We build floor-care machines for a large appliance brand, which sells them under its own name and reopens the price every year.
It now wants a robot vacuum with mop pads for homes with mixed hard floors and carpets.

1. Volume: 300,000 a year. Factory cost at most 105 US dollars in the first year, and we must expect to give back 3 % each year after.
2. It vacuums and mops in one run. The fan gives 6,000 Pa. The pads must scrub dried spots, not just wet them.
3. Carpets with up to 6 mm of pile stay dry, with nobody there to remove the pads.
4. It holds at least 400 ml of dust and 250 ml of water. Both are emptied or filled without turning the machine over.
5. It passes under furniture with 110 mm of clear height, and turns on the spot between chair legs 420 mm apart. Soft bristles may bend.
6. It crosses door sills of 18 mm, and cleans at 0.25 m/s or more.
7. It maps rooms and finds its dock in the dark, stops at stairs, and notices a light touch against furniture.
8. It runs for an hour at full power.
9. It uses the brand's present dock: 19.8 V, 1 A, with two contacts 84 mm apart and 10.5 mm above the floor, 47 mm in from the robot's front edge. A full charge may take 8 hours.
10. Mass without water and dust: at most 4.5 kg, so that one hand can carry it.
11. Hair is the main cause of complaints. Brushes and pads must come off without tools.
12. Standards: IEC 60335-1 and 60335-2-2, IEC 62133-2 for the battery, and class 1 of IEC 60825-1 for any laser.
13. We have moulding, toolmaking, board assembly, sheet metal, welding and painting in house, and regular suppliers of castings, machined and headed parts, springs, rubber, foam, glass, textiles, motors and battery packs.

The designer's answer:

**What the brief fixes**

1. Full of water and dust the machine weighs about 4.3 kg, or 42 N. The hard cases are a sill under the tyres, wet pads dragging on the floor, and a full tank at the tail.
2. The yearly price cut favours few motors, and gears that several drives share.

**A round body that can turn between chair legs**

3. A square front would reach further into corners. At the same width its corners lie 184 ahead of the axle and 174 aside, and sweep a circle of 506 mm. That fails the 420 mm gap, so the body is round, with a radius of 174.
4. The drive axle is 10 mm behind the middle. The pads reach furthest from it: 120 to a pad's centre plus 67, so the machine sweeps about 375 mm.
5. A camera would save height, but is blind in the dark. A turning laser head isn't, and 110 mm of height leaves room for it. The body ends at 81 mm and the turret cap at 97. Three posts, each 5 mm wide, carry the cap and hide little of the view.

**Stacking dust, water and battery**

6. The roller lies at x 21, with the bin behind and above it, so dirt has a short way up a 45-degree slope. The bin's section of 3,040 mm² times 163 mm, less 34 ml for the filter, gives about 460 ml.
7. The pads fill the tail. The domes of their gear cases end at z 53, and the tank's floor lies above them at z 56. The tank holds about 280 ml.
8. The battery lies across the front. A full tank still unloads the caster, so a steel bar of 10 x 116 x 20 (0.18 kg) sits 130 mm ahead of the axle. It offsets 23 of the water's 32 kg mm. Steel bar is the cheapest way to get that mass into so little room.

**Pads that scrub, and lift over carpet**

9. A dragged cloth rubs a spot once, at driving speed. A 134 mm pad at 180 rpm rubs at 1.26 m/s at its rim, so there are two turning pads.
10. A separate lift motor for each pad is the obvious way, but adds two motors and two drivers. The cost aim decides against it: the spin motor also lifts. When it reverses, a wrap spring holds a ring keyed to the spindle, and two lugs climb helical ramps in the last gear: 9 mm in 120 degrees. Raised pads hang 7 mm above the floor; the last 2 mm of travel follow dips.
11. The lift works against about 8 N of spring and weight: 8 x 27 mm of lead / 2π = 34 N mm, or about 40 with friction. The clutch should hold 110, still to be tested.
12. Pad torque: 4.1 N x friction 0.8 x 47 mm of mean radius = 0.15 N m, plus 0.01 in the clutch. A 5 W motor at 10,000 rpm gives 4.8 mN m; times 55.6, at 73 % efficiency, that is 0.19 N m.

**Wheels meant to cross a sill**

13. Each 70 mm wheel hangs on a sprung arm that drops 25 mm. Its 4 W motor gives 8.8 mN m at 4,360 rpm; times 51.3, at 73 %, that is 0.33 N m at 85 rpm, or 0.31 m/s.
14. An 18 mm sill meets the tyre 31 mm ahead of the axle. With a full tank and raised pads each tyre may carry up to 42 / 2 = 21 N, which takes 0.64 N m to climb square on from rest. A peak of 0.5 would miss that, so the peak is 0.7, or 700 / (51.3 x 0.73) = 18.7 mN m at the motor. At 14.4 V / 586 rad/s = 24.6 mN m per ampere that takes 0.76 A and the idling current, within the driver's 1.2 A. At a slight slant one tyre climbs while the other pushes with up to 20 N, if it grips, which adds 20 x 17 mm = 0.34 N m.
15. At that peak the last mesh carries 700 / 19.2 = 36 N. On a face of 7 mm, module 0.8 and a form factor of 0.3, that is 22 MPa at the tooth root, where moist nylon yields at about 40. A wheel blocked at the driver's 1.2 A brings up to 34; that and fatigue are to be tested.
16. The axle runs in a 686 ball bearing and a plain eye. With 21 N at 6 mm from the bearing's middle, its 6 mm shank sees 6 MPa there.
17. The bumper's nose and its strip form a ramp that starts above 20 mm. A collar round the caster then lifts the nose further.

**Roller, side brush, air and scanner**

18. The roller frame floats on a pivot and follows the floor by its own weight. Drag is 2.9 N x 0.8 x 20 mm = 0.046 N m. The 10 W motor gives 9.3 mN m x 8.6 x 0.73 = 0.058. A thin bellows joins the moving throat to the fixed port.
19. The side brush needs about 0.02 N m (three tufts at 0.1 N on 62 mm). Its bought drive is used at 0.03. A screw would need a tool, so the hub clips on: two nylon jaws catch the grooved square shaft by 0.2 mm. With 3.7 N on each jaw and a slope of 45 degrees they let go at about 2 x 3.7 x 1.9 = 14 N, to be tested.
20. The fan is bought complete: 6,000 Pa, 38 W, with its own driver.
21. The scanner head turns on one thin 6804 bearing, by a round belt at about 5 to 1. Coils bring power and light brings data across, so no wire crosses the turning joint. Its drag is to be measured.

**Shared gears and stiff cases**

22. All five gear trains use the same first gear, and the four wheel and pad drives share second gear and pinion. That is three part numbers for 13 places.
23. Cases are PBT with 30 % glass, which keeps the centre distances. The moulded gears are acetal and nylon, the inner ones on 3 mm steel pins, in silicone grease with PTFE.

**Touch, stairs and dock**

24. The bumper slides 4 mm on three pegs, with wide slots at the flanks so that it can skew. Two levers report contact to optical forks.
25. The bumper's strip is located by one round screw hole at the nose. Its other four holes are slots with 1.8 mm of screw travel, since two long mouldings shrink unequally.
26. Four cliff sensors look down near the front and flanks. Two nickel-plated brass plates at (128, ±42), 10.5 mm up, meet the dock.

**Making**

- Shells, frames, drive wheels and outer covers: PC-ABS, injection moulded, with walls of about 2 to 2.5 and draft. Slides form the grille, the vent panels' seat and the windows.
- Gear cases, moulded gears, levers and caster: glass-filled PBT, acetal and nylon, also injection moulded.
- Bin, tank, keys and windows: PC. The tank's top is hot-plate welded on. Bumper strip, scanner head, roller core, nozzles and valve seat: ABS.
- Pinions: brass, turned and hobbed. Axles and caster stem: headed wire. Pad stems: sawn magnetic stainless hexagon. Counterweight: sawn and drilled steel bar. Springs: coiled stainless wire.
- Tyres, blades, exhaust duct and fill plug: pressed rubber or silicone. Squeegee: extruded. Bellows: moulded TPE. Gaskets: die-cut foam.
- Charging plates: stamped, with tabs folded over in the chassis.
- Bought: motors, fan, pump, pack, sensors, bearings, pins and screws.

**Cables and tubes**

- Sockets stand round the edge of the main board, and looms run aft between bin well and wheel hoods. Wheel leads have slack for the arm's drop.
- The tank's valve plugs into a seat on the chassis, so no tube ties deck and chassis together. Pump and tubes stay in the tail, away from the boards.

**Assembly**

1. Build the wheel, pad, roller and scanner modules; grease each case before closing it.
2. Fit plates, bellows, nozzles, floor sensors, pump and speaker to the chassis.
3. Add pad drives, valve seat, duct, fan, caster and levers, then roller frame, wheels and side brush drive.
4. Add the other sensors, counterweight, main board and looms.
5. Dress the deck with scanner, keys, rear shell, bumper and lid; plug in its leads, and drive eight screws from below.
6. Fit bumper strip, battery and bottom cover, then roller, guard, brush, pads, tank and bin.

**Service**

- Bin and tank come out from above. The roller guard has two latches, the side brush and the caster wheel pull out, and magnets hold the pads.
- With the side brush off, eight screws free the bottom cover, and with it the battery.

**Check against the brief**

- Cost: not costed. Parts, tools and labour at 300,000 a year have to be priced against 105 dollars, and savings found for the 3 % a year after. One motor per pad for spin and lift, shared gears, brushed motors and the plain steel weight serve it.
- 6,000 Pa: the fan's rating; with the ducts, to be tested. Scrubbing: to be tested.
- Dry carpets: 7 mm of clearance over 6 mm of pile; the sag of a wet pad is to be tested.
- Dust and water: met, about 460 and 280 ml.
- Height and turning: met, 97 and about 375 mm.
- Speed: met, 0.31 m/s. Sill: the nose clears it, and the torque suffices square on with a full tank (0.64 N m needed, 0.7 available, and more up to the driver's 1.2 A). The tyres then need a grip of 31 / 17 = 1.8 on the edge, where plain rubber gives about 1, so their lugs must hook on it. What lugs of 2.5 mm hold on a sill's edge has to be worked out before release, and deeper lugs or larger wheels fitted if that falls short; the climb is then to be tested, square on and at a slant.
- Darkness, stairs and touch: provided for, to be tested; touch is missed at the turret cap.
- Running time: fan 38 W, pads and roller 16 W at the shafts / 0.65 = 25 W, the rest about 8 W: 71 W, or 4.9 A. A pack of 5.2 Ah would last 1.06 h, a margin that ageing soon eats, so it has 6.0 Ah, at a higher price: 6.0 Ah / 4.9 A = 1.2 h by rating, and an hour until the cells fall to 82 %, to be tested on aged cells.
- Dock: contact positions met. Charging takes 6.0 / 0.85 = 7.1 h plus the taper; 8 h is to be tested.
- Mass: met, 3.8 kg.
- Cleaning without tools: met for roller, side brush and pads, and the caster wheel pulls out too. The hold of the side brush's clip is to be tested.
- Standards: to be tested. The scanner's laser is specified as class 1; the nose and edge lasers aren't yet, and must be.

Two weak spots must go. The turret cap has no touch switch, so an edge just above the laser's view is felt only as a stall, and touch is missed there. The cap must give and work a switch before it meets the turning head, 1.4 mm away, which adds a part and a lead; its springs, its guides and the switch's place have to be worked out, and how light a touch does it is to be tested. The tank grip's snap is shallow, so the machine may fall on a foot when carried by it: safe carrying by the grip is missed. It must hook deeper, which takes more room than the 0.9 mm between its leg and the rear shell, hold 42 N with a margin to be tested, and let the tank go only at a finger's press; that room and the release have to be worked out.

Also open: the lid may suffer if forced past its stop, so its arms or the stop must be made strong enough for a hand's push, which has to be worked out. The press seats of gear pins and the seat of the scanner bearing need trials on moulded parts.

The model that follows has neither the cap switch nor the deeper snap yet, and both hold up its release, as does the open question of the tyres' grip on a sill.

design.py (build123d, millimetres) builds the pieces and their assembly, and ends with product, the parts list, where each made piece names the folder of its shop programs. Its other words: bodies: what moves as one, the first standing still; joins: how the copies of a body hold; joints: a tree, each at 0 in the pose drawn; stops: copies that meet at the end of a range; couples: gears, screws, belts and cables; followers: pushed along until they touch; rolls: how it runs on the floor; springs: their two ends; cables: drawn only; order: each copy with the way it comes from, and how far; show: about six seconds of the product at work; along: threaded on before the wire is fixed; bends: pressed aside as the other moves; limbs: a latch, tab or flap that bends as part of its piece; yearly: how many are made in a year; spec: the ratings, loads, sizes and flows of such a product; drives: what moves each axis; tools: tool points with their payload. Part 1 of 4:

FILE: design.py
"""Round robot vacuum with a laser turret and two lifting mop pads. X is forward, Y left, Z up."""
from math import acos, asin, atan2, cos, degrees, dist, hypot, pi, radians, sin, sqrt, tan

from build123d import *


# ---------------------------------------------------------------- sizes
WALL, SKIN, SHELL_T = 2, 2.4, 2.5  # inner walls, covers, and the side wall
DRAFT, TALL = 1, 0.55  # draft of short and of tall walls
PILOT, CLEAR, BOSS = 2.5, 3.2, 6.2  # for ST2.9 screws
PILOT_S, CLEAR_S, BOSS_S = 1.8, 2.5, 5  # for ST2.2 screws
SIDES = (1, -1)  # left, right


def both(*points):
    """Each point on the left side and on the right."""
    return [(x, s * y) for x, y in points for s in SIDES]


def polar(r, angle, about=(0, 0)):
    return about[0] + r * cos(radians(angle)), about[1] + r * sin(radians(angle))


def bearing_to(a, b):
    return degrees(atan2(b[1] - a[1], b[0] - a[0]))


def meet(a, ra, b, rb):
    """The point ra from a and rb from b, left of the line from a to b."""
    d = dist(a, b)
    return polar(ra, bearing_to(a, b) + degrees(acos((ra * ra + d * d - rb * rb) / (2 * ra * d))), a)


# Body
R_BODY, R_TOP, R_LID = 174, 173.4, 162
Z_BELLY, Z_SKIRT, Z_RIM, Z_TOP, Z_CAP = 11, 20, 80, 81, 97
Z_LID = Z_TOP - SKIN
Z_FLOOR, Z_DECK, Z_DECK_TOP = 22.5, 73, 75
R_FRAME, R_DECK = 167.2, 166.7
SHELL_END, BUMPER_END = 98, 95  # degrees from the nose
BUMPER_LIP, BUMPER_TRAVEL, BUMPER_SKEW = 2, 4, 1.4
VENT_D, VENT_RISE, VENT_ROWS, VENT_Z, VENT_BAND = 2.3, 3, 7, 33, (30.4, 53.6)
VENT_SPAN, VENT_COLUMNS = 29, 50  # of each panel
VENT_PANELS = (-VENT_SPAN, 0, VENT_SPAN)
GRILLE_AT, GRILLE_Z, GRILLE_D, GRILLE_PITCH, GRILLE_RISE = -107, 43.5, 1.9, 2.7, 3.1
SIDE_WINDOW = (-81, 40.5, 29, 49.5)  # direction, width, height, z
FRONT_WINDOW = (0, 80, 22, 50)
PANE = 1.2
SKID_X, SKID_Z = -153, 6.5
SEAM_X, SEAM_GAP = 61, 0.8
LID_AXIS, LID_ARM_Y, LID_OPEN, NECK_DEPTH, LID_MAGNETS = (75, 76.8), 100.5, 91, 7.5, both((-60, 143))
KEY_X, KEY_W, KEY_L, KEY_Y, KEY_TRAVEL, KEY_LAMP_X = 136, 14, 30, 7, 0.25, 6.5
KEY_FLANGE = (Z_LID - 1.9, Z_LID - 0.7)
TOWERS = [(p, 62) for p in both((78, 138), (128, 92), (-90, 134))] + [(p, 44) for p in both((-150, 55))]
BELLY_SCREWS = both((-56, 145), (-33, 91.5), (76, 80), (121, 28))
COVER_SCREWS = both((69.5, 113), (122, 62))
R_SHELL_SCREWS, SHELL_LUGS, CAP_RING = 158.5, (101, -101, 119, -119), Z_DECK_TOP + 1.6
SHELL_SCREWS = [polar(R_SHELL_SCREWS, a) for a in SHELL_LUGS]
BUMPER_PEGS = [(158, 0), *both((15, 158))]
STRIP_AT, STRIP_BOSS_TOP = (0, 44, -44, 81, -81), 29.2
RAMP_X, RAMP_SLOPE, NOSE_SCREW_RISE = 160, 0.2, 2.6  # the nose rises to 21, and rides up on a sill of 20
LIP_END = 174.6  # a flat on the lip for the gate
BUMPER_FOOT, BUMPER_LEDGE = Z_SKIRT - 0.2, Z_DECK_TOP + 0.1
R_STRIP, STRIP_EDGE = 170.2, 173
STRIP_HOLE, STRIP_SINK, STRIP_SLOT = 2.4, 3.8, 1.8  # for ISO 7050 ST2.2 screws: hole, countersink, and a screw's travel in its slot
STRIP_SCREWS = [polar(R_STRIP, a) for a in STRIP_AT]
BELLY_X, R_BELLY, R_FLAT = -3, 163, 146
CLIFFS = [(*polar(r, s * a), s * a) for r, a in ((156.5, 21), (159.3, 85)) for s in SIDES]
PLATES, PLATE_L, PLATE_W, PLATE_T, PLATE_TAB, PLATE_BEND = both((128, 42)), 20, 16, 0.5, 6, 0.5
CARPET_AT, SWELL_AT = (106, 88), (85, -64)
WEIGHT_AT, WEIGHT_SIZE, WEIGHT_SCREWS = (120.3, 0, 33), (10, 116, 20), both((0, 53))  # keeps the caster down when the tank is full

# Gears: module, teeth, profile shift
PINION, FIRST_BIG = (0.5, 12, 0.35), (0.5, 44, -0.35)
FIRST_SMALL, SECOND_BIG = (0.7, 12, 0.35), (0.7, 42, -0.35)
SECOND_SMALL, WHEEL_GEAR, MOP_GEAR = (0.8, 12, 0.35), (0.8, 48, -0.35), (0.8, 52, -0.35)
IDLER, ROLLER_GEAR = (0.7, 32, -0.35), (0.7, 28, 0.35)
BACKLASH, PIN, PIN_SEAT, PIN_EYE, PINION_L = 0.1, 3, 2.97, 3.1, 5
MOTOR_SHAFT, PINION_BORE = 2, 1.95  # shaft of a 370 motor
ROLLER_SHAFT, ROLLER_PINION_BORE = 2.3, 2.25  # shaft of a 385 motor; both are bought with a knurled end, which is drawn plain
CASE_DEPTH, FIRST_Z, SECOND_Z, PINION_Z = 16, 5.7, 2.3, 4.9
TIP_TO_SCREW = 3.8  # from a gear's tips to the middle of a cover screw


def centres(a, b):
    return a[0] * (a[1] + b[1]) / 2


def screw_beside(gear, angle, about=(0, 0)):
    """The place of a cover screw whose boss clears that gear's teeth."""
    module, count, shift = gear
    return polar(module * (count / 2 + 1 + shift) + TIP_TO_SCREW, angle, about)


# Wheels; the arm's places are measured from the axle, forward and up
WHEEL_X, WHEEL_Y, WHEEL_D, WHEEL_W, LUGS = -10, 118, 70, 20, 18
ARM_Y, ARM_DROP, PIVOT_BORE, PIVOT_SEAT, PIVOT_PIN_L = 129.5, 21, 4.15, 3.97, 50
PIVOT, HORN, ANCHOR = (68, -9), (62, 31.5), (-28, 31.5)
ARM_SECOND = (centres(SECOND_SMALL, WHEEL_GEAR), 0)
ARM_FIRST = polar(centres(FIRST_SMALL, SECOND_BIG), 0, ARM_SECOND)
ARM_MOTOR = polar(centres(PINION, FIRST_BIG), 60, ARM_FIRST)
ARM_SCREWS = [screw_beside(WHEEL_GEAR, 135), (18, -19.5), polar(14.5, 20, ARM_MOTOR)]  # the lower boss lies within the tyre, which meets a sill first
HOOD_X, HOOD_Y, HOOD_TOP = (-49.5, 66.3), (104.2, 152.4), 72.6
PIVOT_PIN_Y = (sum(HOOD_Y) - PIVOT_PIN_L) / 2
HOOD_SCREWS = [(-10, 100), (-54, 124), (71, 124)]
SWITCH_X, SWITCH_Z, SPRING_Y, SPRING_SHELF, HORN_LIP = 15.2, 43.8, 140, 61.9, 15.5
CASTER_X, CASTER_D, TRAIL, FORK_TOP, CASTER_PIN_L, COLLAR_Z = 138.5, 22, 6, 25.5, 18, 6.5
FORK_RIM = 19  # the fork's skirt ends above the bottom cover's ramp, on which a sill slides

# Mop drives; the gears' places are measured from the spindle, forward and outward
PAD_X, PAD_Y, PAD_D, PAD_Z, PAD_T, HOLDER_D, PAD_EYE = -109, 67.5, 134, 7, 7, 122, 34
PAD_LIFT, LIFT_TURN, SPINDLE_D, LUG_Z, STEM_AF, STEM_L, STEM_Z = 9, 120, 10, 45, 6, 18, 11
DRUM_D, DRUM_Z, KEYWAY = 12.4, (23.6, 27.4), (2, 4.2)  # the drag ring; width and radius of its two keyways
CLUTCH_WIRE, CLUTCH_TURNS, CLUTCH_PITCH, CLUTCH_BEND, CLUTCH_TAIL = 0.7, 4, 0.72, 1, 9.4
LIFT_LEAD = PAD_LIFT * 360 / LIFT_TURN
MOP_TOP, MOP_GEAR_Z = Z_FLOOR + CASE_DEPTH + WALL, 31.2
MOP_SECOND = polar(centres(SECOND_SMALL, MOP_GEAR), 48)
MOP_FIRST = polar(centres(FIRST_SMALL, SECOND_BIG), 48, MOP_SECOND)
MOP_MOTOR = polar(centres(PINION, FIRST_BIG), 15, MOP_FIRST)
MOP_SCREWS, MOP_EARS = [screw_beside(MOP_GEAR, -73), screw_beside(MOP_GEAR, 145), polar(14.5, 70, MOP_MOTOR)], [(-29, 0), (6, 43)]
HALL_WAY = 110  # where the lift sensor stands in the case
NOZZLES = both((-136, 42))

# Roller; its gears' places are measured from its axis, forward and down
ROLLER_X, ROLLER_D, CORE_D, ROLLER_Y, CHEVRON = 21, 40, 20, (-78, 77), 4
ROLLER_Z = ROLLER_D / 2
ROLLER_CASE_Y, ROLLER_CASE_DEPTH = 77.5, 13.5
FLOAT_AXIS, FLOAT_ARM_Y, FLOAT, FLOAT_STOP = (-27, 16.5), 60, (-2.5, 5.5), (10, 43.5)  # the roller sinks 2 and rises 4.6
BAY_X, FEET_Y, FEET_Z = 66, (14, 22), 20.5  # front edge of its opening, and the feet that catch on it
ROLLER_MOTOR = (32, -20)
ROLLER_IDLER = polar(centres(IDLER, ROLLER_GEAR), -54)
ROLLER_FIRST = meet(ROLLER_IDLER, centres(FIRST_SMALL, IDLER), ROLLER_MOTOR, centres(PINION, FIRST_BIG))
ROLLER_SCREWS = [screw_beside(ROLLER_GEAR, 180), polar(14.5, -75, ROLLER_MOTOR), screw_beside(FIRST_BIG, 35, ROLLER_FIRST)]
ROLLER_EARS = [(-5, -25.7), (-26.5, 3.5)]
ROLLER_TEETH = (8.5, 12.4)
GUARD_Z, GUARD_TOP, GUARD_LIP, MOUTH_Y, GUARD_HOOKS = 3.5, 13, (65, 16.4), 77, both((46.5, 50))
LATCH_X, LATCH_Y, LATCH_T, LATCH_TOP, FINGER_Y = (-14.6, -5.6), (35.4, 43.1), 1.6, 24.5, 56.5
PORT_X, PORT_Y, SLOPE = (-6, 7), 32, 43  # the bin well's slope is z = x + SLOPE
THROAT_SLOPE, BIN_SLOPE = SLOPE - 10, SLOPE + 6
BELLOWS_L, BELLOWS_WALL, BELLOWS_FOLD, BELLOWS_RIM = (SLOPE - THROAT_SLOPE) / sqrt(2) + 0.35, 1.1, 4, 1  # the fold's skin is 0.6 thick

# Side brush
BRUSH_AT, BRUSH_R, BRUSH_TURN = (100, -112), 62, 87
BRUSH_ROOT, BRUSH_SLOPE, BRUSH_ARM = (9, 13.4), 28, 16  # the arms fall from the hub
BRUSH_MOTOR, BRUSH_EARS = (92, -92), [(114, -95), (78, -109)]

# Scanner
TURRET, CAP_D, CAP_H, HEAD_D, OPENING_D, POSTS, LENS_TURN = (SEAM_X, 0), 67, 7.5, 58, 80, (0, 120, 240), 278
COLLAR_D, COLLAR_TOP, POST_W = 73, 80.2, 5
SCAN_Z, TABLE_Z, SCAN_MOTOR, BELT_Z, BELT_D, BELT_R = 62, 74.5, (-5, -44), 68.8, 1.5, (23.5, 4.75)
SCAN_EARS, HEAD_SCREWS, OPTICS_SCREW = both((27, 30), (-27, 30)), both((-8, 9)), (12, 0)
CAP_SCREWS = [polar(45, a) for a in POSTS]

BIN_X, BIN_Y, BIN_COLLAR, BIN_TOP, DOOR_AXIS, DOOR_OPEN = (-69.7, 17.7), 83.5, 70, 77.5, (15.9, 75.35), 98
CATCH_END, CATCH_NIB, CATCH_ROOT, CATCH_TOP, CATCH_OPEN = 0.75, 4.75, 13.75, 78.3, 6  # to each side along the bin's rear rim
FLAP, FLAP_ROOT, FLAP_T, FLAP_OPEN = (-12, 17.5), 11, 0.5, 55  # up the slope from the middle of the inlet
FILTER_W, FILTER_H, FILTER_Z, DUCT_X, DOOR_PIN, R_EXHAUST = 92, 34, 47, -71.7, 2, 168
FAN_X, FAN_Z, FAN_EARS, FAN_EAR_Z, OUTLET_Y = -118, 33.4, [(-96, 38), (-96, -38), (-150, -28)], 37, 20
DUCT_EARS, DUCT_FOOT, DUCT_TOP = both((-76, 56.5)), Z_FLOOR + 1, 32
TANK_X, TANK_Y, TANK_Z, TANK_RIM_Z, TANK_TOP, GRIP_W, TANK_CATCH_X, TANK_PEG = -85.3, 126.2, 56, 65, 76, 26, -168.8, (-160, 0)
VALVE_AT, FILL_AT, PUMP_AT, TEE_AT, TEE_WAY = (-118, 100), (-112, -70), (-71, 133), (-121, 103), 228
SEAT_SCREW, SEAT_Z, PUMP_EAR, PUMP_EAR_Z = polar(166.5, bearing_to((0, 0), VALVE_AT)), (48.2, 51.2), (-56.3, 133), 31
SCOOP_R, SCOOP_Y, SCOOP_Z = (155, 169.4), (17.4, 45), 73.5
TUBE_D, TUBE_Z, NOZZLE_WAY, NOZZLE_BORE = 3.5, 26, 105, 1.4  # silicone tube 2.5 x 3.5 on spigots of 3
JET = 1  # each takes 900 Pa of a pump pulse, and the longer tube only 60 more: the pads' shares differ by 4 %

# Electrics
BATTERY_X, BATTERY_Z, BAY_TOP, BATTERY_NOTCH = 92.2, Z_BELLY + SKIN, 53.2, (85, 99, 66, 82)
BOARD_Z, BOARD_T, BOARD_X, BOARD_Y = 57, 1.6, (80, 148), 84
BOARD_OUTLINE = [(BOARD_X[0], -BOARD_Y), (124, -BOARD_Y), (BOARD_X[1], -60), (BOARD_X[1], 60), (124, BOARD_Y), (BOARD_X[0], BOARD_Y)]
BOARD_SCREWS = both((102, 58), (133, 30))
KEY_BOARD_Z, KEY_BOARD_SIZE, KEY_BOARD_SCREWS = 66, (24, 46), both((0, 18.5))
LEVER_PIVOT, LEVER_NOSE, LEVER_Z, LEVER_SPRING_Y, LEVER_TAIL, FORK_AT = (152, 32), (152.8, 68), 37, 47, 20.5, (124, 66)
NOSE_SENSOR_SCREWS, EDGE_SENSOR_SCREW = both((150, 12)), (-2, -158.7)
SOCKETS = {  # name: pins, pitch, x and y of its mouth, the way it faces
    "roller": (2, 2.5, 80, 39, 180), "left mop": (5, 2, 80, 50.5, 180), "fan": (4, 2.5, 80, 64.5, 180), "pump": (2, 2, 80, 76, 180),
    "scanner": (6, 2, 80, -45, 180), "right mop": (5, 2, 80, -60, 180), "speaker": (2, 2, 80, -72, 180),
    "battery": (3, 3.96, 99, 84, 90), "left wheel": (7, 2, 115, 84, 90), "edge": (4, 2, 97, -84, 270), "right wheel": (7, 2, 115, -84, 270),
    "carpet": (4, 2, 137, 71, 45), "side brush": (2, 2, 137, -71, 315),
    "left front": (6, 2, 148, 51, 0), "charge": (2, 2, 148, 39, 0), "nose": (4, 2, 148, 16, 0), "keys": (5, 2, 148, -16, 0), "right front": (6, 2, 148, -51, 0)}


# ---------------------------------------------------------------- sketches
def rect(x0, x1, y0, y1, r=0):
    with BuildSketch() as s:
        with Locations(((x0 + x1) / 2, (y0 + y1) / 2)):
            RectangleRounded(abs(x1 - x0), abs(y1 - y0), r) if r else Rectangle(abs(x1 - x0), abs(y1 - y0))
    return s.sketch


def disc(d, points=((0, 0),)):
    with BuildSketch() as s:
        with Locations(*points):
            Circle(d / 2)
    return s.sketch


def hexagon(across):
    with BuildSketch() as s:
        RegularPolygon(across / 2, 6, major_radius=False)
    return s.sketch


def poly(*points):
    """An outline through (x, y) or (x, y, corner radius)."""
    turning = sum(a[0] * b[1] - b[0] * a[1] for a, b in zip(points, points[1:] + points[:1]))
    with BuildSketch() as s:
        Polygon(*[p[:2] for p in points][::1 if turning > 0 else -1], align=None)
        for x, y, r in (p for p in points if len(p) == 3):
            fillet(s.vertices().sort_by_distance((x, y, 0))[0], r)
    return s.sketch


def hull(*circles):
    """A band round circles (centre, radius), given anticlockwise."""
    pairs = list(zip(circles, circles[1:] + circles[:1]))
    out = [bearing_to(a, b) - degrees(acos((ra - rb) / dist(a, b))) for (a, ra), (b, rb) in pairs]
    with BuildSketch() as s:
        with BuildLine():
            for k, ((a, ra), (b, rb)) in enumerate(pairs):
                ThreePointArc(polar(ra, out[k - 1], a), polar(ra, out[k - 1] + (out[k] - out[k - 1]) % 360 / 2, a), polar(ra, out[k], a))
                Line(polar(ra, out[k], a), polar(rb, out[k], b))
        make_face()
    return s.sketch


def sector(r0, r1, a0, a1):
    with BuildSketch() as s:
        with BuildLine():
            ThreePointArc(polar(r1, a0), polar(r1, (a0 + a1) / 2), polar(r1, a1))
            Line(polar(r1, a1), polar(r0, a1))
            ThreePointArc(polar(r0, a1), polar(r0, (a0 + a1) / 2), polar(r0, a0))
            Line(polar(r0, a0), polar(r1, a0))
        make_face()
    return s.sketch


def teeth(module, count, shift):
    """Involute teeth of 20 degrees, the first on +X."""
    r, involute = module * count / 2, lambda a: tan(a) - a
    base, tip, root = r * cos(radians(20)), r + module * (1 + shift), r - module * (1.25 - shift)
    half = (module * (pi / 2 + 2 * shift * tan(radians(20))) - BACKLASH * module) / (2 * r) + involute(radians(20))
    low = max(base, root)
    flank = [(q, degrees(half - involute(acos(base / q)))) for q in (low + (tip - low) * t for t in (0, 0.15, 0.4, 0.7, 1))]
    foot, top, edges = flank[0][1], flank[-1][1], []
    for a in (360 * k / count for k in range(count)):
        for way in (-1, 1):
            edges.append(Edge.make_spline([Vector(*polar(q, a + way * t)) for q, t in flank]))
            if root < base:
                edges.append(Edge.make_line(polar(root, a + way * foot), polar(base, a + way * foot)))
        edges.append(Edge.make_line(polar(tip, a - top), polar(tip, a + top)))
        edges.append(Edge.make_line(polar(root, a + foot), polar(root, a + 360 / count - foot)))
    return Face(Wire.combine(edges)[0])


def many(plans):
    first, *rest = plans
    return first + rest if rest else first


# ---------------------------------------------------------------- features
ACROSS = Plane.XZ  # sketches in x and z; heights run along -y


def facing(angle):
    """An upright plane through the middle that looks that way: sketches run along the wall and up."""
    return Plane((0, 0, 0), x_dir=(*polar(1, angle + 90), 0), z_dir=(*polar(1, angle), 0))


def prism(plan, z0, z1, draft=0, on=Plane.XY):
    """The plan extruded from z0, where it has its size, to z1, narrowing by the draft."""
    way, solids = on.z_dir * (1 if z1 > z0 else -1), []
    for face in plan.faces():
        solid = Solid.extrude(on.offset(z0) * face, way * abs(z1 - z0))
        if draft:
            walls = [f for f in solid.faces() if abs(f.normal_at().dot(way)) < 0.5]
            solid = solid.draft(walls, Plane(on.offset(z0).origin, z_dir=way), draft)
        solids.append(solid)
    return solids[0] if len(solids) == 1 else Part(Compound(solids).wrapped)


def pad(plan, z0, z1, draft=DRAFT, on=Plane.XY):
    add(prism(plan, z0, z1, draft, on))


def pocket(plan, z0, z1, draft=DRAFT, on=Plane.XY):
    add(prism(plan, z0, z1, draft, on), mode=Mode.SUBTRACT)


def holes(d, points, z0, z1, on=Plane.XY):
    pocket(disc(d, points), z0, z1, 0, on)


def revolved(*profile, start=0, angle=360):
    """An outline of (radius, z) turned about Z."""
    return Solid.revolve((Plane.XZ * poly(*profile).face()).rotate(Axis.Z, start), angle, Axis.Z)


def spin(*profile, at=((0, 0),), mode=Mode.ADD, **arc):
    solid = revolved(*profile, **arc)
    with Locations(*at):
        add(solid, mode=mode)


def lead_in(d, points, z, way, size=0.4):
    """A chamfer at the mouth of holes that run from z that way."""
    spin((0, z), (d / 2 + size, z), (d / 2 - 0.2, z + way * (size + 0.2)), (0, z + way * (size + 0.2)), at=points, mode=Mode.SUBTRACT)


def bore(d, points, z0, z1, waist=None):
    """A deep moulded bore: its two core pins taper, and meet at the waist, where it has its size."""
    for end in (z0, z1):
        pocket(disc(d, points), (z0 + z1) / 2 if waist is None else waist, end, -TALL)


def bosses(points, z0, z1, d=BOSS, pilot=PILOT, floor=0.8):
    """Screw bosses from z0 to z1, cored into the wall that they stand on."""
    way = 1 if z1 > z0 else -1
    pad(disc(d + 0.02 * abs(z1 - z0), points), z0, z1, TALL)
    pocket(disc(pilot, points), z1, z0 - way * floor, TALL)
    lead_in(pilot, points, z1, -way, 0.3)


def pillars(points, top, pilot=PILOT):
    """Tall bosses on the chassis floor, cored from below."""
    pad(disc(8, points), Z_FLOOR, top, TALL)
    pocket(disc(4.6, points), Z_SKIRT, top - 9, TALL)
    pocket(disc(pilot, points), top, top - 9, TALL)


def handed(part, side, own=-1, about=Plane.XZ):
    """The piece for that side, from the one that is drawn."""
    return part if side == own else part.mirror(about)


def under_slope(height, y, x1=30):
    """All that lies below the plane z = x + height, y to each side."""
    return prism(poly((10 - height, 10), (x1, 10), (x1, x1 + height)), -y, y, 0, ACROSS)


def under_ramp(z):
    """The wedge that the nose's ramp takes from what lies on z."""
    return prism(poly((RAMP_X, z), (220, z), (220, z + (220 - RAMP_X) * RAMP_SLOPE)), -120, 120, 0, ACROSS)


def nose_joint():
    """Where bumper and strip meet at the nose: the ramp, with a level seat for the screw."""
    top = BUMPER_FOOT + (STRIP_EDGE - RAMP_X) * RAMP_SLOPE
    return under_ramp(BUMPER_FOOT) + prism(rect(RAMP_X + 5, STRIP_EDGE, -3.5, 3.5), BUMPER_FOOT, top)


def mop_points(points):
    return both(*[(PAD_X + x, PAD_Y + y) for x, y in points])


def turret_points(points):
    return [(TURRET[0] + x, TURRET[1] + y) for x, y in points]


def bin_plan(grow):
    x0, x1, y = BIN_X[0] - grow, BIN_X[1] + grow, BIN_Y + grow
    r = 12 + grow
    return poly((x0, -y, r), (x1, -y), (x1, y), (x0, y, r))


def tank_plan(grow, radius):
    return rect(-200, TANK_X + grow, -TANK_Y - grow, TANK_Y + grow, 10 + grow) & disc(2 * radius)


def cliff_plan(grow):
    return many([Pos(x, y) * Rot(0, 0, a) * rect(-3.5 - grow, 3.5 + grow, -8 - grow, 8 + grow, 2 + grow) for x, y, a in CLIFFS])


def plate_plan(long, wide):
    """Round each charging plate, so much longer and wider to each side."""
    return many([rect(x - PLATE_L / 2 - long, x + PLATE_L / 2 + long, y - PLATE_W / 2 - wide, y + PLATE_W / 2 + wide, 1) for x, y in PLATES])


def skin(inset):
    """All that lies more than inset inside the side wall's face."""
    return revolved((0, Z_SKIRT), (R_BODY - inset, Z_SKIRT), (R_TOP - inset, Z_RIM), (0, Z_RIM))


def window_prism(window, grow=0):
    """A window's outline, carried through the wall along X or Y, whichever is nearer."""
    angle, width, height, z = window
    axis = 90 * round(angle / 90)
    along = polar(R_BODY, angle - axis)[1]
    return prism(rect(along - width / 2 - grow, along + width / 2 + grow, z - height / 2 - grow, z + height / 2 + grow, 4 + grow), 150, 200, 0, facing(axis))


# ---------------------------------------------------------------- body
def battery_notch():
    return prism(rect(*BATTERY_NOTCH), Z_SKIRT, 36, TALL)


def tower_plan(points, d, reach):
    """Round, and drawn out to the rim."""
    return many([Rot(0, 0, bearing_to((0, 0), q)) * ((disc(d, [(hypot(*q), 0)]) + rect(hypot(*q), 200, -d / 2, d / 2)) & rect(0, reach, -d, d)) for q in points])


def make_chassis():
    fx, fz = FLOAT_AXIS
    with BuildPart() as p:
        pad(disc(2 * R_FRAME) + sector(150, 171.2, 100, 260), Z_SKIRT, Z_FLOOR, 0)
        rim = [(30, 40), (48, 64), (72, 78.5), (84.5, 102), (112, 128)]  # the gaps pass levers, sensors and the bumper's bosses
        pad(many([sector(R_FRAME - 2.4, R_FRAME, *sorted((s * a, s * b))) for a, b in rim for s in SIDES]), Z_FLOOR, Z_DECK, TALL)
        pad(sector(R_FRAME - 2.39, R_FRAME - 0.01, 127, 165.5) + sector(R_FRAME - 2.39, R_FRAME - 0.01, 181, 233), Z_FLOOR, TANK_Z - WALL, TALL)
        pad(sector(160.5, 162.9, 7.5, 11) + sector(160.5, 162.9, -11, -7.5), Z_FLOOR, Z_DECK, TALL)
        pad(sector(169.2, 171.2, 104, 256), Z_FLOOR, 27)
        ribs = [Rot(0, 0, 55) * rect(132, R_FRAME - 1, -0.8, 0.8)]
        ribs += [rect(x0, x1, y - 0.8, y + 0.8) for x0, x1, y in ((113, 119, 16), (113, 119, -16), (113, 130, 33), (113, 130, -33))]
        ribs += [rect(x - 0.8, x + 0.8, s * 85, s * 103.6) for x in (-44, -22) for s in SIDES]
        pad(many(ribs), Z_FLOOR, 32.5, TALL)
        notches = [Rot(0, 0, a) * rect(163, 175, -5.6, 5.6) for a in STRIP_AT[1:3]] + [sector(165.4, 175, *sorted((s * 78.7, s * 84.3))) for s in SIDES]
        pocket((rect(RAMP_X - BUMPER_TRAVEL, 180, -80, 80) - disc(2 * 163)) + notches, Z_SKIRT, Z_FLOOR, 0)  # for the bumper's nose and bosses, also when it skews
        pocket(Rot(0, 0, SIDE_WINDOW[0]) * rect(160, 170, -12, 12), Z_DECK, 41.5, TALL)
        # bin well, with its slope over the roller bay
        pad(bin_plan(2.5), Z_FLOOR, BIN_COLLAR - 0.2, TALL)
        add(prism(bin_plan(0.3), BIN_COLLAR, Z_FLOOR, TALL) - under_slope(SLOPE + 3, 90), mode=Mode.SUBTRACT)
        add(prism(many([rect(-24, 15, y - 1, y + 1) for _, y in both((0, 55))]), Z_FLOOR, 60, TALL) & under_slope(BIN_SLOPE - 0.15, 90))  # the bin lies on these ribs
        add(under_slope(SLOPE, 95.5), mode=Mode.SUBTRACT)
        pocket(rect(0, BAY_X + 3.3, -95.5, 95.5), Z_SKIRT, Z_FLOOR, 0)
        pocket(rect(*PORT_X, -PORT_Y, PORT_Y, 3), 60, 30, 0)
        pocket(rect(-75, -67, -52.8, 52.8), BIN_COLLAR, Z_FLOOR, TALL)
        # wheel openings, and forks for the roller frame
        pocket(many([rect(HOOD_X[0] + 2.3, HOOD_X[1] - 2.3, s * (HOOD_Y[0] + 2.3), s * (HOOD_Y[1] - 2.3), 3) for s in SIDES]), Z_SKIRT, Z_FLOOR, 0)
        pad(many([rect(fx + u * 3.1, fx + u * 5, s * (FLOAT_ARM_Y + 2.3), s * (FLOAT_ARM_Y + 7)) for s in SIDES for u in SIDES]), Z_SKIRT, Z_BELLY + SKIN + 0.2)
        pad(many([rect(fx - 5, fx + 5, s * (FLOAT_ARM_Y + 2.3), s * (FLOAT_ARM_Y + 7)) for s in SIDES]), Z_SKIRT + 1.5, fz + 3.1, 0)
        bosses(both(*HOOD_SCREWS), Z_SKIRT, 14.5, floor=2.5)
        px, pz = arm_point(PIVOT)  # ribs shut in each pivot pin at both ends, and keep each drop switch on its pegs
        ends = both((px, PIVOT_PIN_Y - 1.25), (px, PIVOT_PIN_Y + PIVOT_PIN_L + 1.25))
        pad(many([rect(x - 2.5, x + 2.5, y - 0.9, y + 0.9) for x, y in ends]), Z_FLOOR, pz + 2, TALL)
        pad(many([rect(SWITCH_X - 2.5, SWITCH_X + 2.5, y - 0.9, y + 0.9) for _, y in both((0, HOOD_Y[0] - 7.2))]), Z_FLOOR, SWITCH_Z - 3, TALL)
        # battery bay, caster well and skid
        pad(rect(BATTERY_X - 22.2, BATTERY_X + 22.2, -70.5, 70.5, 4), Z_FLOOR, BAY_TOP, TALL)
        pocket(rect(BATTERY_X - 19.8, BATTERY_X + 19.8, -68.2, 68.2, 2), Z_SKIRT, BAY_TOP - 2.4, TALL)
        add(battery_notch(), mode=Mode.SUBTRACT)
        spin((0, Z_FLOOR), (23.3, Z_FLOOR), (23.1, 33), (4.6, 33), (4.4, 42), (0, 42), at=[(CASTER_X, 0)])
        spin((0, Z_SKIRT), (21.1, Z_SKIRT), (20.9, 30.7), (4, 30.7), (4, 29), (2.5, 29), (2.2, 29.4), (2.06, 42), (0, 42), at=[(CASTER_X, 0)], mode=Mode.SUBTRACT)
        spin((0, SKID_Z), (5.2, SKID_Z, 1.5), (8, Z_SKIRT - 1.5), (10, Z_SKIRT), (0, Z_SKIRT), at=[(SKID_X, 0)])
        spin((0, SKID_Z + 2.3), (3.3, SKID_Z + 2.3), (6.5, Z_FLOOR), (0, Z_FLOOR), at=[(SKID_X, 0)], mode=Mode.SUBTRACT)
        # towers for the deck, and bosses for the modules
        for top in sorted({z for _, z in TOWERS}):
            points = [q for q, z in TOWERS if z == top]
            pad(tower_plan(points, 11, R_FRAME - 1), Z_FLOOR, top, TALL)
            pocket(tower_plan(points, 7.3, R_FRAME - 2.1), Z_SKIRT, top - 2.2, TALL)
            holes(CLEAR, points, top, top - 2.2)
        bosses(BELLY_SCREWS, Z_FLOOR, 29, floor=2.5)
        bosses(mop_points(MOP_EARS), Z_FLOOR, MOP_TOP - WALL)
        bosses(FAN_EARS, Z_FLOOR, FAN_EAR_Z)
        bosses([(WEIGHT_AT[0] + x, y) for x, y in WEIGHT_SCREWS], Z_FLOOR, WEIGHT_AT[2], floor=2.5)
        bosses(DUCT_EARS + BRUSH_EARS, Z_FLOOR, DUCT_TOP - WALL)
        bosses(BOARD_SCREWS[:2], BAY_TOP, BOARD_Z, BOSS_S, PILOT_S, 1.6)
        pillars(BOARD_SCREWS[2:], BOARD_Z, PILOT_S)
        bosses(NOSE_SENSOR_SCREWS, 33, 44, BOSS_S, PILOT_S)
        pillars([EDGE_SENSOR_SCREW], 42, PILOT_S)
        # posts, spring channels and fork bosses of the bumper levers
        bosses(both(LEVER_PIVOT), Z_FLOOR, LEVER_Z + 3.2, 4.5, PILOT_S, -8.5)
        pad(many([rect(x - 4.2, x + 4.2, y - 0.8, y + 0.8) + rect(x - 0.8, x + 0.8, y - 4.2, y + 4.2) for x, y in both(LEVER_PIVOT)]), Z_FLOOR, LEVER_Z - 3.1, TALL)
        pad(many([rect(126, 132, y - 4.6, y + 4.6) - rect(128.14, 133, y - 2.6, y + 2.6) for _, y in both((0, LEVER_SPRING_Y))]), Z_FLOOR, LEVER_Z + 4, TALL)
        pad(many([rect(147.9, LEVER_PIVOT[0] - 2.06, s * (LEVER_TAIL - 0.3), s * (LEVER_TAIL + 4.5)) for s in SIDES]), Z_FLOOR, LEVER_Z + 1.5, TALL)  # stops for their tails
        bosses(both(FORK_AT), Z_FLOOR, LEVER_Z - 4, BOSS_S, PILOT_S)
        # pedestals of the charging plates, so that no lead ties the bottom cover
        pad(plate_plan(-1.2, 0.3) - plate_plan(-2.9, -1.4), Z_SKIRT, Z_BELLY, TALL)
        # valve seat's boss in the rim, pump ring, clip for the tube's branch, and speaker slots
        pocket(Rot(0, 0, bearing_to((0, 0), SEAT_SCREW)) * rect(160, 170, -3.3, 3.3), TANK_Z, SEAT_Z[0], TALL)
        bosses([SEAT_SCREW], Z_FLOOR, SEAT_Z[0], 4.7, PILOT_S, -17)
        bosses([PUMP_EAR], Z_FLOOR, PUMP_EAR_Z)
        clip = Pos(*TEE_AT) * Rot(0, 0, TEE_WAY)
        pad(clip * many([rect(-5.5, -2.5, s * 1.45, s * 3.2) for s in SIDES]), Z_FLOOR, TUBE_Z + 2, 0)
        pad(clip * rect(-5.5, -2.5, -1.45, 1.45), Z_FLOOR, TUBE_Z - 1.5, 0)
        pad(disc(23.6, [PUMP_AT]) - disc(20.2, [PUMP_AT]), Z_FLOOR, 29, TALL)
        posts = many([rect(162.6, 169, s * 12, s * 16.3) - rect(165.85, 167, s * 11, s * 14) for s in SIDES])
        pad(Rot(0, 0, GRILLE_AT) * posts, Z_FLOOR, GRILLE_Z + 4, TALL)
        pad(Rot(0, 0, GRILLE_AT) * rect(165, 167, -4, 4), Z_FLOOR, GRILLE_Z - 14)
        # openings in the floor
        slots = [rect(x + u * PLATE_L / 2, x + u * (PLATE_L / 2 - 1.15), y - 3.2, y + 3.2) for x, y in PLATES for u in SIDES]
        pocket(cliff_plan(0.04) + disc(14.08, [CARPET_AT]) + disc(15.3, mop_points([(0, 0)])) + disc(5.2, mop_points(MOP_SCREWS))
               + disc(5.04, NOZZLES) + disc(12.3, [BRUSH_AT]) + slots, Z_SKIRT, Z_FLOOR, 0)
    return p.part


def vent_field(panels, grow):
    """The wall's outer layer, where so many panels lie side by side."""
    half = panels * VENT_SPAN / 2 + degrees(grow / R_BODY)
    return prism(sector(160, 180, 180 - half, 180 + half), VENT_BAND[0] - grow, VENT_BAND[1] + grow) - skin(PANE)


def make_vent_panel():  # the band is moulded in three flush panels, each pierced along its own middle
    places = [(R_BODY * sin(radians(VENT_SPAN * k / VENT_COLUMNS)), VENT_Z + row * VENT_RISE)
              for k in range(-VENT_COLUMNS // 2, VENT_COLUMNS // 2 + 1) for row in range(k % 2, VENT_ROWS, 2)]
    with BuildPart() as p:
        add(vent_field(1, -0.02) & skin(0))
        with BuildSketch(facing(180).offset(R_BODY + 1)):
            with Locations(*places):
                RegularPolygon(VENT_D / 2, 8, major_radius=False, rotation=22.5)  # eight-sided, not round
        extrude(amount=-10, mode=Mode.SUBTRACT)
    return p.part


def grille_plan():
    x, slant = polar(R_BODY, GRILLE_AT)[0], abs(sin(radians(GRILLE_AT)))
    return disc(GRILLE_D, [(x + c * GRILLE_PITCH * slant, GRILLE_Z + (k - (6 + (c + 1) % 2) / 2) * GRILLE_RISE) for c in range(-3, 4) for k in range(7 + (c + 1) % 2)])


def tank_opening():
    return prism(tank_plan(0.4, 190), Z_RIM, TANK_RIM_Z - 0.2, TALL)


def make_rear_shell():
    lean = (R_BODY - R_TOP) / (Z_RIM - Z_SKIRT)
    with BuildPart() as p:
        spin((R_BODY - SHELL_T, Z_SKIRT), (R_BODY, Z_SKIRT), (R_TOP, Z_RIM, 0.8), (R_LID + 0.8, Z_RIM), (R_LID + 0.6, Z_DECK_TOP), (R_LID + 2.6, Z_DECK_TOP),
             (R_LID + 2.8, Z_RIM - SKIN), (R_TOP - SHELL_T + lean * SKIN, Z_RIM - SKIN), start=SHELL_END, angle=360 - 2 * SHELL_END)
        pad(tank_plan(2.5, R_TOP - 1) - disc(2 * R_LID + 3), Z_DECK_TOP, Z_RIM - 1, 0)  # closes the rim beside the tank
        add(tank_opening(), mode=Mode.SUBTRACT)
        pad(many([Rot(0, 0, a) * rect(R_SHELL_SCREWS - 3, R_LID + 1.6, -3, 3, 1) for a in SHELL_LUGS]) - disc(CLEAR_S, SHELL_SCREWS), Z_DECK_TOP, CAP_RING, 0)
        add(vent_field(len(VENT_PANELS), 0.02), mode=Mode.SUBTRACT)
        edges = [[polar(R_BODY - PANE, a + s * (VENT_SPAN / 2 - 0.5))[1] for s in SIDES] for a in VENT_PANELS]
        pocket(many([rect(*across, VENT_BAND[0] + 1.3, VENT_BAND[1] - 1.3) for across in edges]), 110, R_BODY, 0, facing(180))  # openings behind the panels
        pocket(grille_plan(), 158, 176, 0, ACROSS)
    return p.part


def tank_tray():
    return prism(tank_plan(2.5, R_TOP - SHELL_T - 0.1), Z_DECK_TOP, TANK_Z - WALL, TALL)


def make_deck():
    ax, az = LID_AXIS
    with BuildPart() as p:
        pad(disc(2 * R_DECK), Z_DECK, Z_DECK_TOP, 0)
        add(tank_tray())
        pocket(tank_plan(0.4, 190), Z_DECK_TOP, TANK_Z, TALL)
        pocket(rect(-175, TANK_CATCH_X, -5.5, 5.5), TANK_Z, TANK_Z - WALL, 0)
        holes(4.2, [TANK_PEG], TANK_Z, TANK_Z - WALL)
        holes(12.6, [VALVE_AT], TANK_Z, TANK_Z - WALL)
        pad(disc(9, LID_MAGNETS), Z_DECK, Z_DECK_TOP - 4.2)
        holes(6.1, LID_MAGNETS, Z_DECK_TOP, Z_DECK_TOP - 3)
        # openings for bin, scanner, lid arms, keys and their lamps
        slots = [rect(49, ax + NECK_DEPTH - 0.5, y - 3.5, y + 3.5) for _, y in both((0, LID_ARM_Y))]
        pocket(bin_plan(2.3) + disc(HEAD_D + 4, [TURRET]) + slots + disc(4, both((KEY_X, KEY_Y))) + disc(CLEAR_S, COVER_SCREWS)
               + disc(4, both((KEY_X + KEY_LAMP_X, KEY_Y))), Z_DECK, Z_DECK_TOP, 0)
        pad(many([rect(ax + u * 1.8, ax + u * 3.6, y + v * 3.7, y + v * 8) for _, y in both((0, LID_ARM_Y)) for u in SIDES for v in SIDES]), Z_DECK_TOP, Z_LID - 0.1)
        pad(disc(4, BUMPER_PEGS), Z_DECK_TOP, Z_DECK_TOP + 2.6, 0)
        bosses([q for q, z in TOWERS if z > TANK_Z], Z_DECK, max(z for _, z in TOWERS), floor=0.6)
        bosses([q for q, z in TOWERS if z < TANK_Z], TANK_Z - WALL, min(z for _, z in TOWERS), floor=0.6)
        bosses(turret_points(SCAN_EARS), Z_DECK, SCAN_Z + WALL, BOSS_S, PILOT_S, 0.6)
        bosses(turret_points(CAP_SCREWS) + SHELL_SCREWS, Z_DECK, 69, BOSS_S, PILOT_S, WALL)
        bosses([(KEY_X + x, y) for x, y in KEY_BOARD_SCREWS], Z_DECK, KEY_BOARD_Z + BOARD_T, BOSS_S, PILOT_S, 0.6)
    return p.part


def belly_plan(inset):
    """The bottom cover keeps clear of the pads."""
    return (rect(-76 + inset, 200, -200, 200) + rect(-98 + inset, 0, 100, 200) + rect(-98 + inset, 0, -200, -100)) - disc(PAD_D + 6 + 2 * inset, mop_points([(0, 0)]))


def belly_dish(inset):
    """The collar round the caster lifts the nose until a sill meets the caster's wheel well under its axle."""
    z, low = Z_BELLY + inset, COLLAR_Z + inset
    dish = Pos(BELLY_X, 0) * revolved((0, z), (R_FLAT - inset / 5, z, 30), (R_BELLY - inset, 18 + inset * 0.65), (R_BELLY - inset, Z_SKIRT), (0, Z_SKIRT))
    collar = Pos(CASTER_X, 0) * revolved((0, low), (24 - inset / 4, low, 4), (33 - inset / 4, z + 1), (33 - inset / 4, 19), (0, 19))
    return dish + (collar & Pos(BELLY_X, 0) * revolved((0, inset), (132 - inset / 2, inset), (R_BELLY - 2 - inset / 2, 17.8 + inset * 0.9), (0, 17.8 + inset * 0.9)))


def make_bottom_cover():
    with BuildPart() as p:
        add(belly_dish(0) & prism(belly_plan(0), Z_SKIRT, 5, DRAFT))
        add(belly_dish(SKIN) & prism(belly_plan(SKIN), Z_SKIRT, 5, DRAFT), mode=Mode.SUBTRACT)
        spin((0, Z_BELLY - 1.2), (7, Z_BELLY - 1.2, 20), (18, Z_BELLY), (18, Z_BELLY + 1), (0, Z_BELLY + 1), at=[SWELL_AT])  # a low swell beside the side brush
        fence = rect(BATTERY_X - 21.1, BATTERY_X + 21.1, -69.7, 69.7, 3) - rect(BATTERY_X - 19.4, BATTERY_X + 19.4, -68, 68, 1.5)  # round the battery
        add(prism(fence, COLLAR_Z + 1, Z_SKIRT - 0.3, DRAFT) & belly_dish(1))
        add(prism(disc(10.7, BELLY_SCREWS) + disc(45.8, [(CASTER_X, 0)]), 6, Z_SKIRT, DRAFT) & belly_dish(1))
        pocket(disc(7.1, BELLY_SCREWS), 6, Z_SKIRT - WALL)
        holes(CLEAR, BELLY_SCREWS, Z_SKIRT, Z_SKIRT - WALL)
        pocket(disc(42.3, [(CASTER_X, 0)]) + rect(CASTER_X, 170, -6, 6), 6, Z_SKIRT)  # open at the front, where no wall would be left
        wheels = [poly((-45, s * 106.5), (64, s * 106.5), (64, s * 143), (50, s * 152), (-38, s * 152), (-38, s * 130), (-45, s * 130)) for s in SIDES]
        pocket(rect(-20, BAY_X, -96, 96, 6) + wheels + plate_plan(0.3, 0.55) + cliff_plan(0.5) + disc(14.6, [CARPET_AT]) + disc(44, [BRUSH_AT]), 9, Z_SKIRT, 0)
    return p.part


def top_plate(x0, x1):
    """The round top, with its turret opening, between two x."""
    plate = revolved((0, Z_LID), (R_LID, Z_LID), (R_LID, Z_TOP, 1), (0, Z_TOP))
    return (plate & prism(rect(x0, x1, -200, 200), Z_LID, Z_TOP)) - prism(disc(OPENING_D, [TURRET]), Z_LID, Z_TOP)


def make_lid():
    (ax, az), edge = LID_AXIS, SEAM_X - SEAM_GAP / 2
    with BuildPart() as p:
        add(top_plate(-200, edge))
        back, low, fore = edge - NECK_DEPTH, 62.3 - NECK_DEPTH, ax - 1.65 + NECK_DEPTH
        arm = poly((back, Z_LID), (back + 0.2, low, 15), (fore - 0.2, low, 6), (fore, az), (ax - 1.5, az), (ax - 1.65, 62.3), (edge + 0.2, 62.3, 8), (edge, Z_LID))
        for _, y in both((0, LID_ARM_Y)):  # swan necks of two blades each
            for s in SIDES:
                add(prism(arm, -y - 4, -y + 4, 0, ACROSS) & prism(rect(40, 90, y + s * 0.7, y + s * 3.2), Z_LID, 50, TALL))
            pad(disc(3.3, [LID_AXIS]), y - 8, y + 8, 0, ACROSS)
        pad(many([rect(-70, 40, y - 0.6, y + 0.6) for _, y in both((0, 92), (0, 120))]), Z_LID, Z_DECK_TOP + 1, 0)  # ribs
        pad(many([rect(-55, 10, y - 0.6, y + 0.6) for _, y in both((0, BIN_Y + 1.3))]), Z_LID, BIN_TOP + 0.15, 0)  # these hold the bin down
        pad(disc(8.6, LID_MAGNETS) - disc(6.1, LID_MAGNETS), Z_LID, Z_LID - 3, 0)
        pad(many([rect(-70, -62, y - 0.6, y + 0.6) for _, y in both((0, 120))]), Z_DECK_TOP + 1, Z_DECK_TOP, 0)
    return p.part


def make_front_cover():
    with BuildPart() as p:
        add(top_plate(SEAM_X + SEAM_GAP / 2, 200))
        pocket(hull(((KEY_X, -8), KEY_W / 2 + 0.2), ((KEY_X, 8), KEY_W / 2 + 0.2)), Z_LID, Z_TOP, 0)
        bosses(COVER_SCREWS, Z_LID, Z_DECK_TOP, BOSS_S, PILOT_S, 1.4)
    return p.part


def make_key():
    outline = lambda grow: hull(((0, (KEY_W - KEY_L) / 2), KEY_W / 2 + grow), ((0, (KEY_L - KEY_W) / 2), KEY_W / 2 + grow)) & rect(-20, 20, 0.15, 30)
    with BuildPart() as p:
        pad(outline(1.6), *KEY_FLANGE)
        pad(outline(0) & rect(-20, 20, 0.2, 30), KEY_FLANGE[1], Z_TOP)
        pad(disc(3.6, [(0, KEY_Y)]), KEY_FLANGE[0], KEY_BOARD_Z + BOARD_T + 5)
    return p.part


def strip_boss_plan(angle):
    return Rot(0, 0, angle) * (disc(4.6, [(R_STRIP, 0)]) + rect(R_STRIP, 172.6, -2.3, 2.3))

def make_bumper():
    arc = dict(start=-BUMPER_END, angle=2 * BUMPER_END)
    foot, ledge = BUMPER_FOOT, BUMPER_LEDGE
    with BuildPart() as p:
        spin((R_BODY - 2.2, foot), (R_BODY, foot), (R_TOP, Z_RIM, 0.8), (167, Z_RIM), (166.9, ledge + 1.9), (152, ledge + 1.9), (152, ledge),
             (168.7, ledge), (168.8, Z_RIM - WALL), (R_TOP - 2.2, Z_RIM - WALL), **arc)
        lip = revolved((160, foot), (R_BODY, foot), (R_BODY - 0.05, foot + 2.2), (R_BODY - 2.2, foot + 5), (160, foot + 5), start=-80, angle=160)
        add(Pos(BUMPER_LIP, 0) * lip - prism(disc(2 * R_BODY - 2) + rect(LIP_END, 180, -50, 50), 10, 30))
        slots = [(x, y, 2.15 + BUMPER_SKEW * bool(y)) for x, y in BUMPER_PEGS]  # wide at the flanks, so that a knock on one side works that side's lever
        pocket(many([rect(x - 2.05, x + BUMPER_TRAVEL + 2.05, y - w, y + w, 2) for x, y, w in slots]), ledge, ledge + 2, 0)
        pad(many([strip_boss_plan(a) for a in STRIP_AT]), foot, STRIP_BOSS_TOP, 0)
        pad(many([sector(168, 172, a - 1.6, a + 1.6) for a in STRIP_AT]), ledge, Z_RIM - 1, 0)  # bridges over the lifters that form these bosses
        add(nose_joint(), mode=Mode.SUBTRACT)
        pocket(disc(PILOT_S + 0.05, STRIP_SCREWS), foot, STRIP_BOSS_TOP - 1.2, TALL)
        for window in (SIDE_WINDOW, FRONT_WINDOW):
            add(window_prism(window) - Rot(0, 0, 180) * skin(PANE), mode=Mode.SUBTRACT)
            add(window_prism(window, -2.5), mode=Mode.SUBTRACT)
    return p.part


def make_window(window):
    with BuildPart() as p:
        add(window_prism(window, -0.2))
        add(Rot(0, 0, 180) * skin(0.1), mode=Mode.INTERSECT)
        add(Rot(0, 0, 180) * skin(PANE - 0.03), mode=Mode.SUBTRACT)
    return p.part


def make_side_window():
    return make_window(SIDE_WINDOW)


def make_front_window():
    return make_window(FRONT_WINDOW)


def strip_screw_places():
    return [Pos(x, y, Z_SKIRT - WALL + NOSE_SCREW_RISE * (x > RAMP_X)) for x, y in STRIP_SCREWS]


def strip_slots(width):
    slot = hull(*[(end, width / 2) for end in both((R_STRIP, STRIP_SLOT / 2))])
    return many([Rot(0, 0, a) * slot for a in STRIP_AT[1:]])


def make_bumper_strip():
    """The round hole at the nose locates it; the other screws sit in countersunk slots along the arc, which take up the shrinkage of strip and bumper."""
    nose = degrees(acos(RAMP_X / R_FRAME)) + 1
    under, sink = Z_SKIRT - WALL, (STRIP_SINK - STRIP_HOLE) / 2
    plan = sector(164.5, STRIP_EDGE, -BUMPER_END, BUMPER_END) - sector(160, R_FRAME, -nose, nose)  # narrower where it rises past the chassis floor
    with BuildPart() as p:
        pad(plan, under, BUMPER_FOOT, 0)
        add(prism(plan, BUMPER_FOOT, 30) & nose_joint())
        add(under_ramp(under), mode=Mode.SUBTRACT)
        with Locations(strip_screw_places()[0]):
            add(revolved((0, -1), (STRIP_SINK / 2, -1), (STRIP_SINK / 2, 0), (STRIP_HOLE / 2, sink), (STRIP_HOLE / 2, 3), (0, 3)), mode=Mode.SUBTRACT)
        pocket(strip_slots(STRIP_HOLE), under, BUMPER_FOOT, 0)
        pocket(strip_slots(STRIP_SINK), under, under + sink, 45)
    return p.part


def make_bumper_lever(side):
    (px, py), (nx, ny) = LEVER_PIVOT, LEVER_NOSE
    nose = R_BODY - 2.2 - (LEVER_Z + 0.3 - Z_SKIRT) * 0.01 - hypot(nx, ny)
    with BuildPart() as p:
        pad(hull((LEVER_PIVOT, 4.4), (LEVER_NOSE, 3)) + rect(px - 2, px + 2, LEVER_TAIL, py), -1.5, 1.5, 0)  # the tail stops it 0.6 proud while the bumper is off
        spin((0, -1.5), (nose, -1.5), (nose, 0.3), (nose - 1.2, 1.5), (0, 1.5), at=[LEVER_NOSE])  # the bumper's foot cams it in over this chamfer
        pad(disc(8.6, [LEVER_PIVOT]), -3, 3, 0)
        pad(rect(138.5, nx, FORK_AT[1] - 2, FORK_AT[1] + 2), -0.7, 0.7, 0)  # the flag moves 3.8, and cuts the fork's beam after 1.5
        pad(rect(146, px, LEVER_SPRING_Y - 3, LEVER_SPRING_Y + 3), -1.5, 1.5, 0)
        pad(disc(3, [(LEVER_SPRING_Y, 0)]), 141, 146, 0, Plane.YZ)
        holes(5, [LEVER_PIVOT], -3, 3)
    return handed(p.part, side, 1)


def make_charging_plate(folded=True):
    """The tabs go in straight, and are folded over on the chassis floor."""
    t, r, x, floor = PLATE_T, PLATE_BEND, PLATE_L / 2, Z_FLOOR - Z_BELLY
    high = floor + t
    if folded:
        tab = poly((x - 3, -t), (x, -t, r + t), (x, high, r + t), (x - 3, high), (x - 3, floor), (x - t, floor, r), (x - t, 0, r), (x - 3, 0))
    else:
        top = high + 3 - t - (2 - pi / 2) * (r + t / 2)
        tab = poly((x - 3, -t), (x, -t, r + t), (x, top), (x - t, top), (x - t, 0, r), (x - 3, 0))
    with BuildPart() as p:
        pad(rect(2 - x, x - 2, -PLATE_W / 2, PLATE_W / 2, 1), -t, 0, 0)
        pad(tab + tab.mirror(Plane.YZ), -PLATE_TAB / 2, PLATE_TAB / 2, 0, ACROSS)
    return p.part


# ---------------------------------------------------------------- gears and gear cases
def make_pinion(bore_d=PINION_BORE):  # pressed on while the shaft's far end stands on an anvil
    with BuildPart() as p:
        pad(teeth(*PINION), 0, PINION_L, 0)
        holes(bore_d, [(0, 0)], 0, PINION_L)
    return p.part


def make_roller_pinion():
    return make_pinion(ROLLER_PINION_BORE)


def make_first_gear():
    with BuildPart() as p:
        pad(teeth(*FIRST_BIG), 0, 3.8, 0)
        pad(teeth(*FIRST_SMALL), 3.8, 10, 0)
        pocket(disc(17) - disc(7.4), 0, 1.8, 0)
        holes(PIN + 0.15, [(0, 0)], 0, 10)
        lead_in(PIN + 0.15, [(0, 0)], 0, 1, 0.3)
    return p.part


def make_second_gear():
    with BuildPart() as p:
        pad(teeth(*SECOND_SMALL), 0, 7.9, 0)
        pad(teeth(*SECOND_BIG), 7.9, 12.9, 0)
        pocket(disc(23) - disc(7.4), 12.9, 9.9, 0)
        pad(disc(7.4), 12.9, 13.4, 0)
        bore(PIN + 0.12, [(0, 0)], 0, 13.4)
        lead_in(PIN + 0.2, [(0, 0)], 0, 1, 0.3)
    return p.part


def motor_screws(first, motor, pitch):
    return [polar(pitch / 2, bearing_to(first, motor) + a, motor) for a in (90, -90)]


def gear_case(outline, screws, pins, motor, motor_pitch, boss_d, depth=CASE_DEPTH, first_z=FIRST_Z, blind=True):
    """A plate that carries the motor and the gear pins, with a wall and screw bosses round it. Teeth, pins and journals run in silicone grease with PTFE."""
    pad(outline(0) + disc(6.4, screws), 0, WALL, 0)
    pad(outline(0) + disc(6.4, screws), WALL, depth)
    add(prism(outline(-1.8), depth, WALL, TALL) - prism(disc(5.6, screws), depth, WALL, -TALL), mode=Mode.SUBTRACT)
    pad(disc(6, pins[:1]), WALL, first_z - 0.2)
    if blind:
        pad(disc(5.4, pins[1:]), 0, -1.2)
    for pin, floor in zip(pins, (WALL * blind, 0)):
        holes(PIN_SEAT, [pin], floor, first_z)
    pocket(disc(boss_d + 0.1, [motor]) + disc(2.8, motor_screws(pins[0], motor, motor_pitch)), 0, first_z, 0)
    pocket(disc(PILOT_S, screws), depth, depth - 9, TALL)
    pocket(disc(2.6, screws), 0, depth - 9)
    lead_in(PILOT_S, screws, depth, -1, 0.3)


def gear_cover(outline, screws, pins, depth=CASE_DEPTH, capped=True):
    """It carries the far ends of the pins, and caps shut them in."""
    pad(outline(-0.25) + disc(5.9, screws), depth, depth + WALL, 0)
    holes(CLEAR_S, screws, depth, depth + WALL)
    if capped:
        pad(disc(5.6, pins), depth + WALL, depth + WALL + 1.7)
    holes(PIN_EYE, pins, depth, depth + WALL + 0.6)
    lead_in(PIN_EYE, pins, depth, 1, 0.3)


# ---------------------------------------------------------------- wheel modules: origin on the axle, z outward
def arm_outline(grow):
    return hull(((0, 0), 22.8 + grow), (PIVOT, 4.5 + grow), (ARM_MOTOR, 14.5 + grow))


def horn_slot():
    """The mould reaches through here to the lip that keeps the spring's hook on its peg."""
    return prism(Pos(*HORN) * rect(1.5, 6, -1.4, 1.4), 0, HORN_LIP, TALL)


def make_wheel_arm(side):
    with BuildPart() as p:
        gear_case(arm_outline, ARM_SCREWS, [ARM_FIRST, ARM_SECOND], ARM_MOTOR, 17, 6.4)
        pad(disc(8.6, [PIVOT]), WALL, CASE_DEPTH, TALL)
        pad(disc(8.9, [PIVOT]), 0, HOOD_Y[0] + 2.45 - ARM_Y, TALL)
        holes(PIVOT_SEAT, [PIVOT], -10, 7.5)  # straight where it grips the pin
        for z, end in ((-10, -23), (7.5, CASE_DEPTH)):
            pocket(disc(PIVOT_SEAT, [PIVOT]), z, end, -TALL)
        lead_in(PIVOT_BORE, [PIVOT], CASE_DEPTH, -1, 0.3)
        pad(hull(((HORN[0] - 4, 19), 4), (HORN, 4)) - arm_outline(-1), 0, 4, TALL)
        pad(disc(4, [HORN]), 4, HORN_LIP + 1.5, TALL)  # peg for the spring
        pad(Pos(*HORN) * rect(0, 3.2, -1.1, 1.1), HORN_LIP, HORN_LIP + 1.5, 0)
        add(horn_slot(), mode=Mode.SUBTRACT)
        pad(disc(17), 0, -8)  # nose for the bearing, 686: 6 x 13 x 5
        pocket(disc(13), -8, -3, TALL)
        lead_in(13, [(0, 0)], -8, 1)
        pocket(disc(11.6), WALL, -3)
    return handed(p.part, side)


def make_arm_cover(side):
    with BuildPart() as p:
        gear_cover(arm_outline, ARM_SCREWS, [ARM_FIRST, ARM_SECOND])
        pad(disc(7.6, [PIVOT]) + disc(10) + (disc(38) - disc(35)), CASE_DEPTH + WALL, CASE_DEPTH + 3.9, 0)
        pad(disc(7.6, [PIVOT]), CASE_DEPTH + 3.9, HOOD_Y[1] - 2.45 - ARM_Y, 0)
        pocket(disc(PIVOT_BORE, [PIVOT]) + disc(6.15), CASE_DEPTH, CASE_DEPTH + 5, 0)
        lead_in(6.15, [(0, 0)], CASE_DEPTH, 1)
    return handed(p.part, side)


def make_wheel_gear():
    with BuildPart() as p:
        pad(teeth(*WHEEL_GEAR), 2.5, 9.5, 0)
        pocket(disc(31.5), 9.5, 5)
        pad(disc(11), 5, 15.7)
        bore(AXLE_D - 0.09, [(0, 0)], 2.5, 15.7)
        lead_in(AXLE_D, [(0, 0)], 2.5, 1)
    return p.part


AXLE_D, AXLE_ENDS, AXLE_COLLAR, AXLE_KNURLS = 6, (-20, 19), (8, -3, -1), ((-18.5, -9.5), (3.5, 14))
AXLE_STEP = (5.5, -8)  # the wheel's end is thinner, so that the bearing passes over its knurl
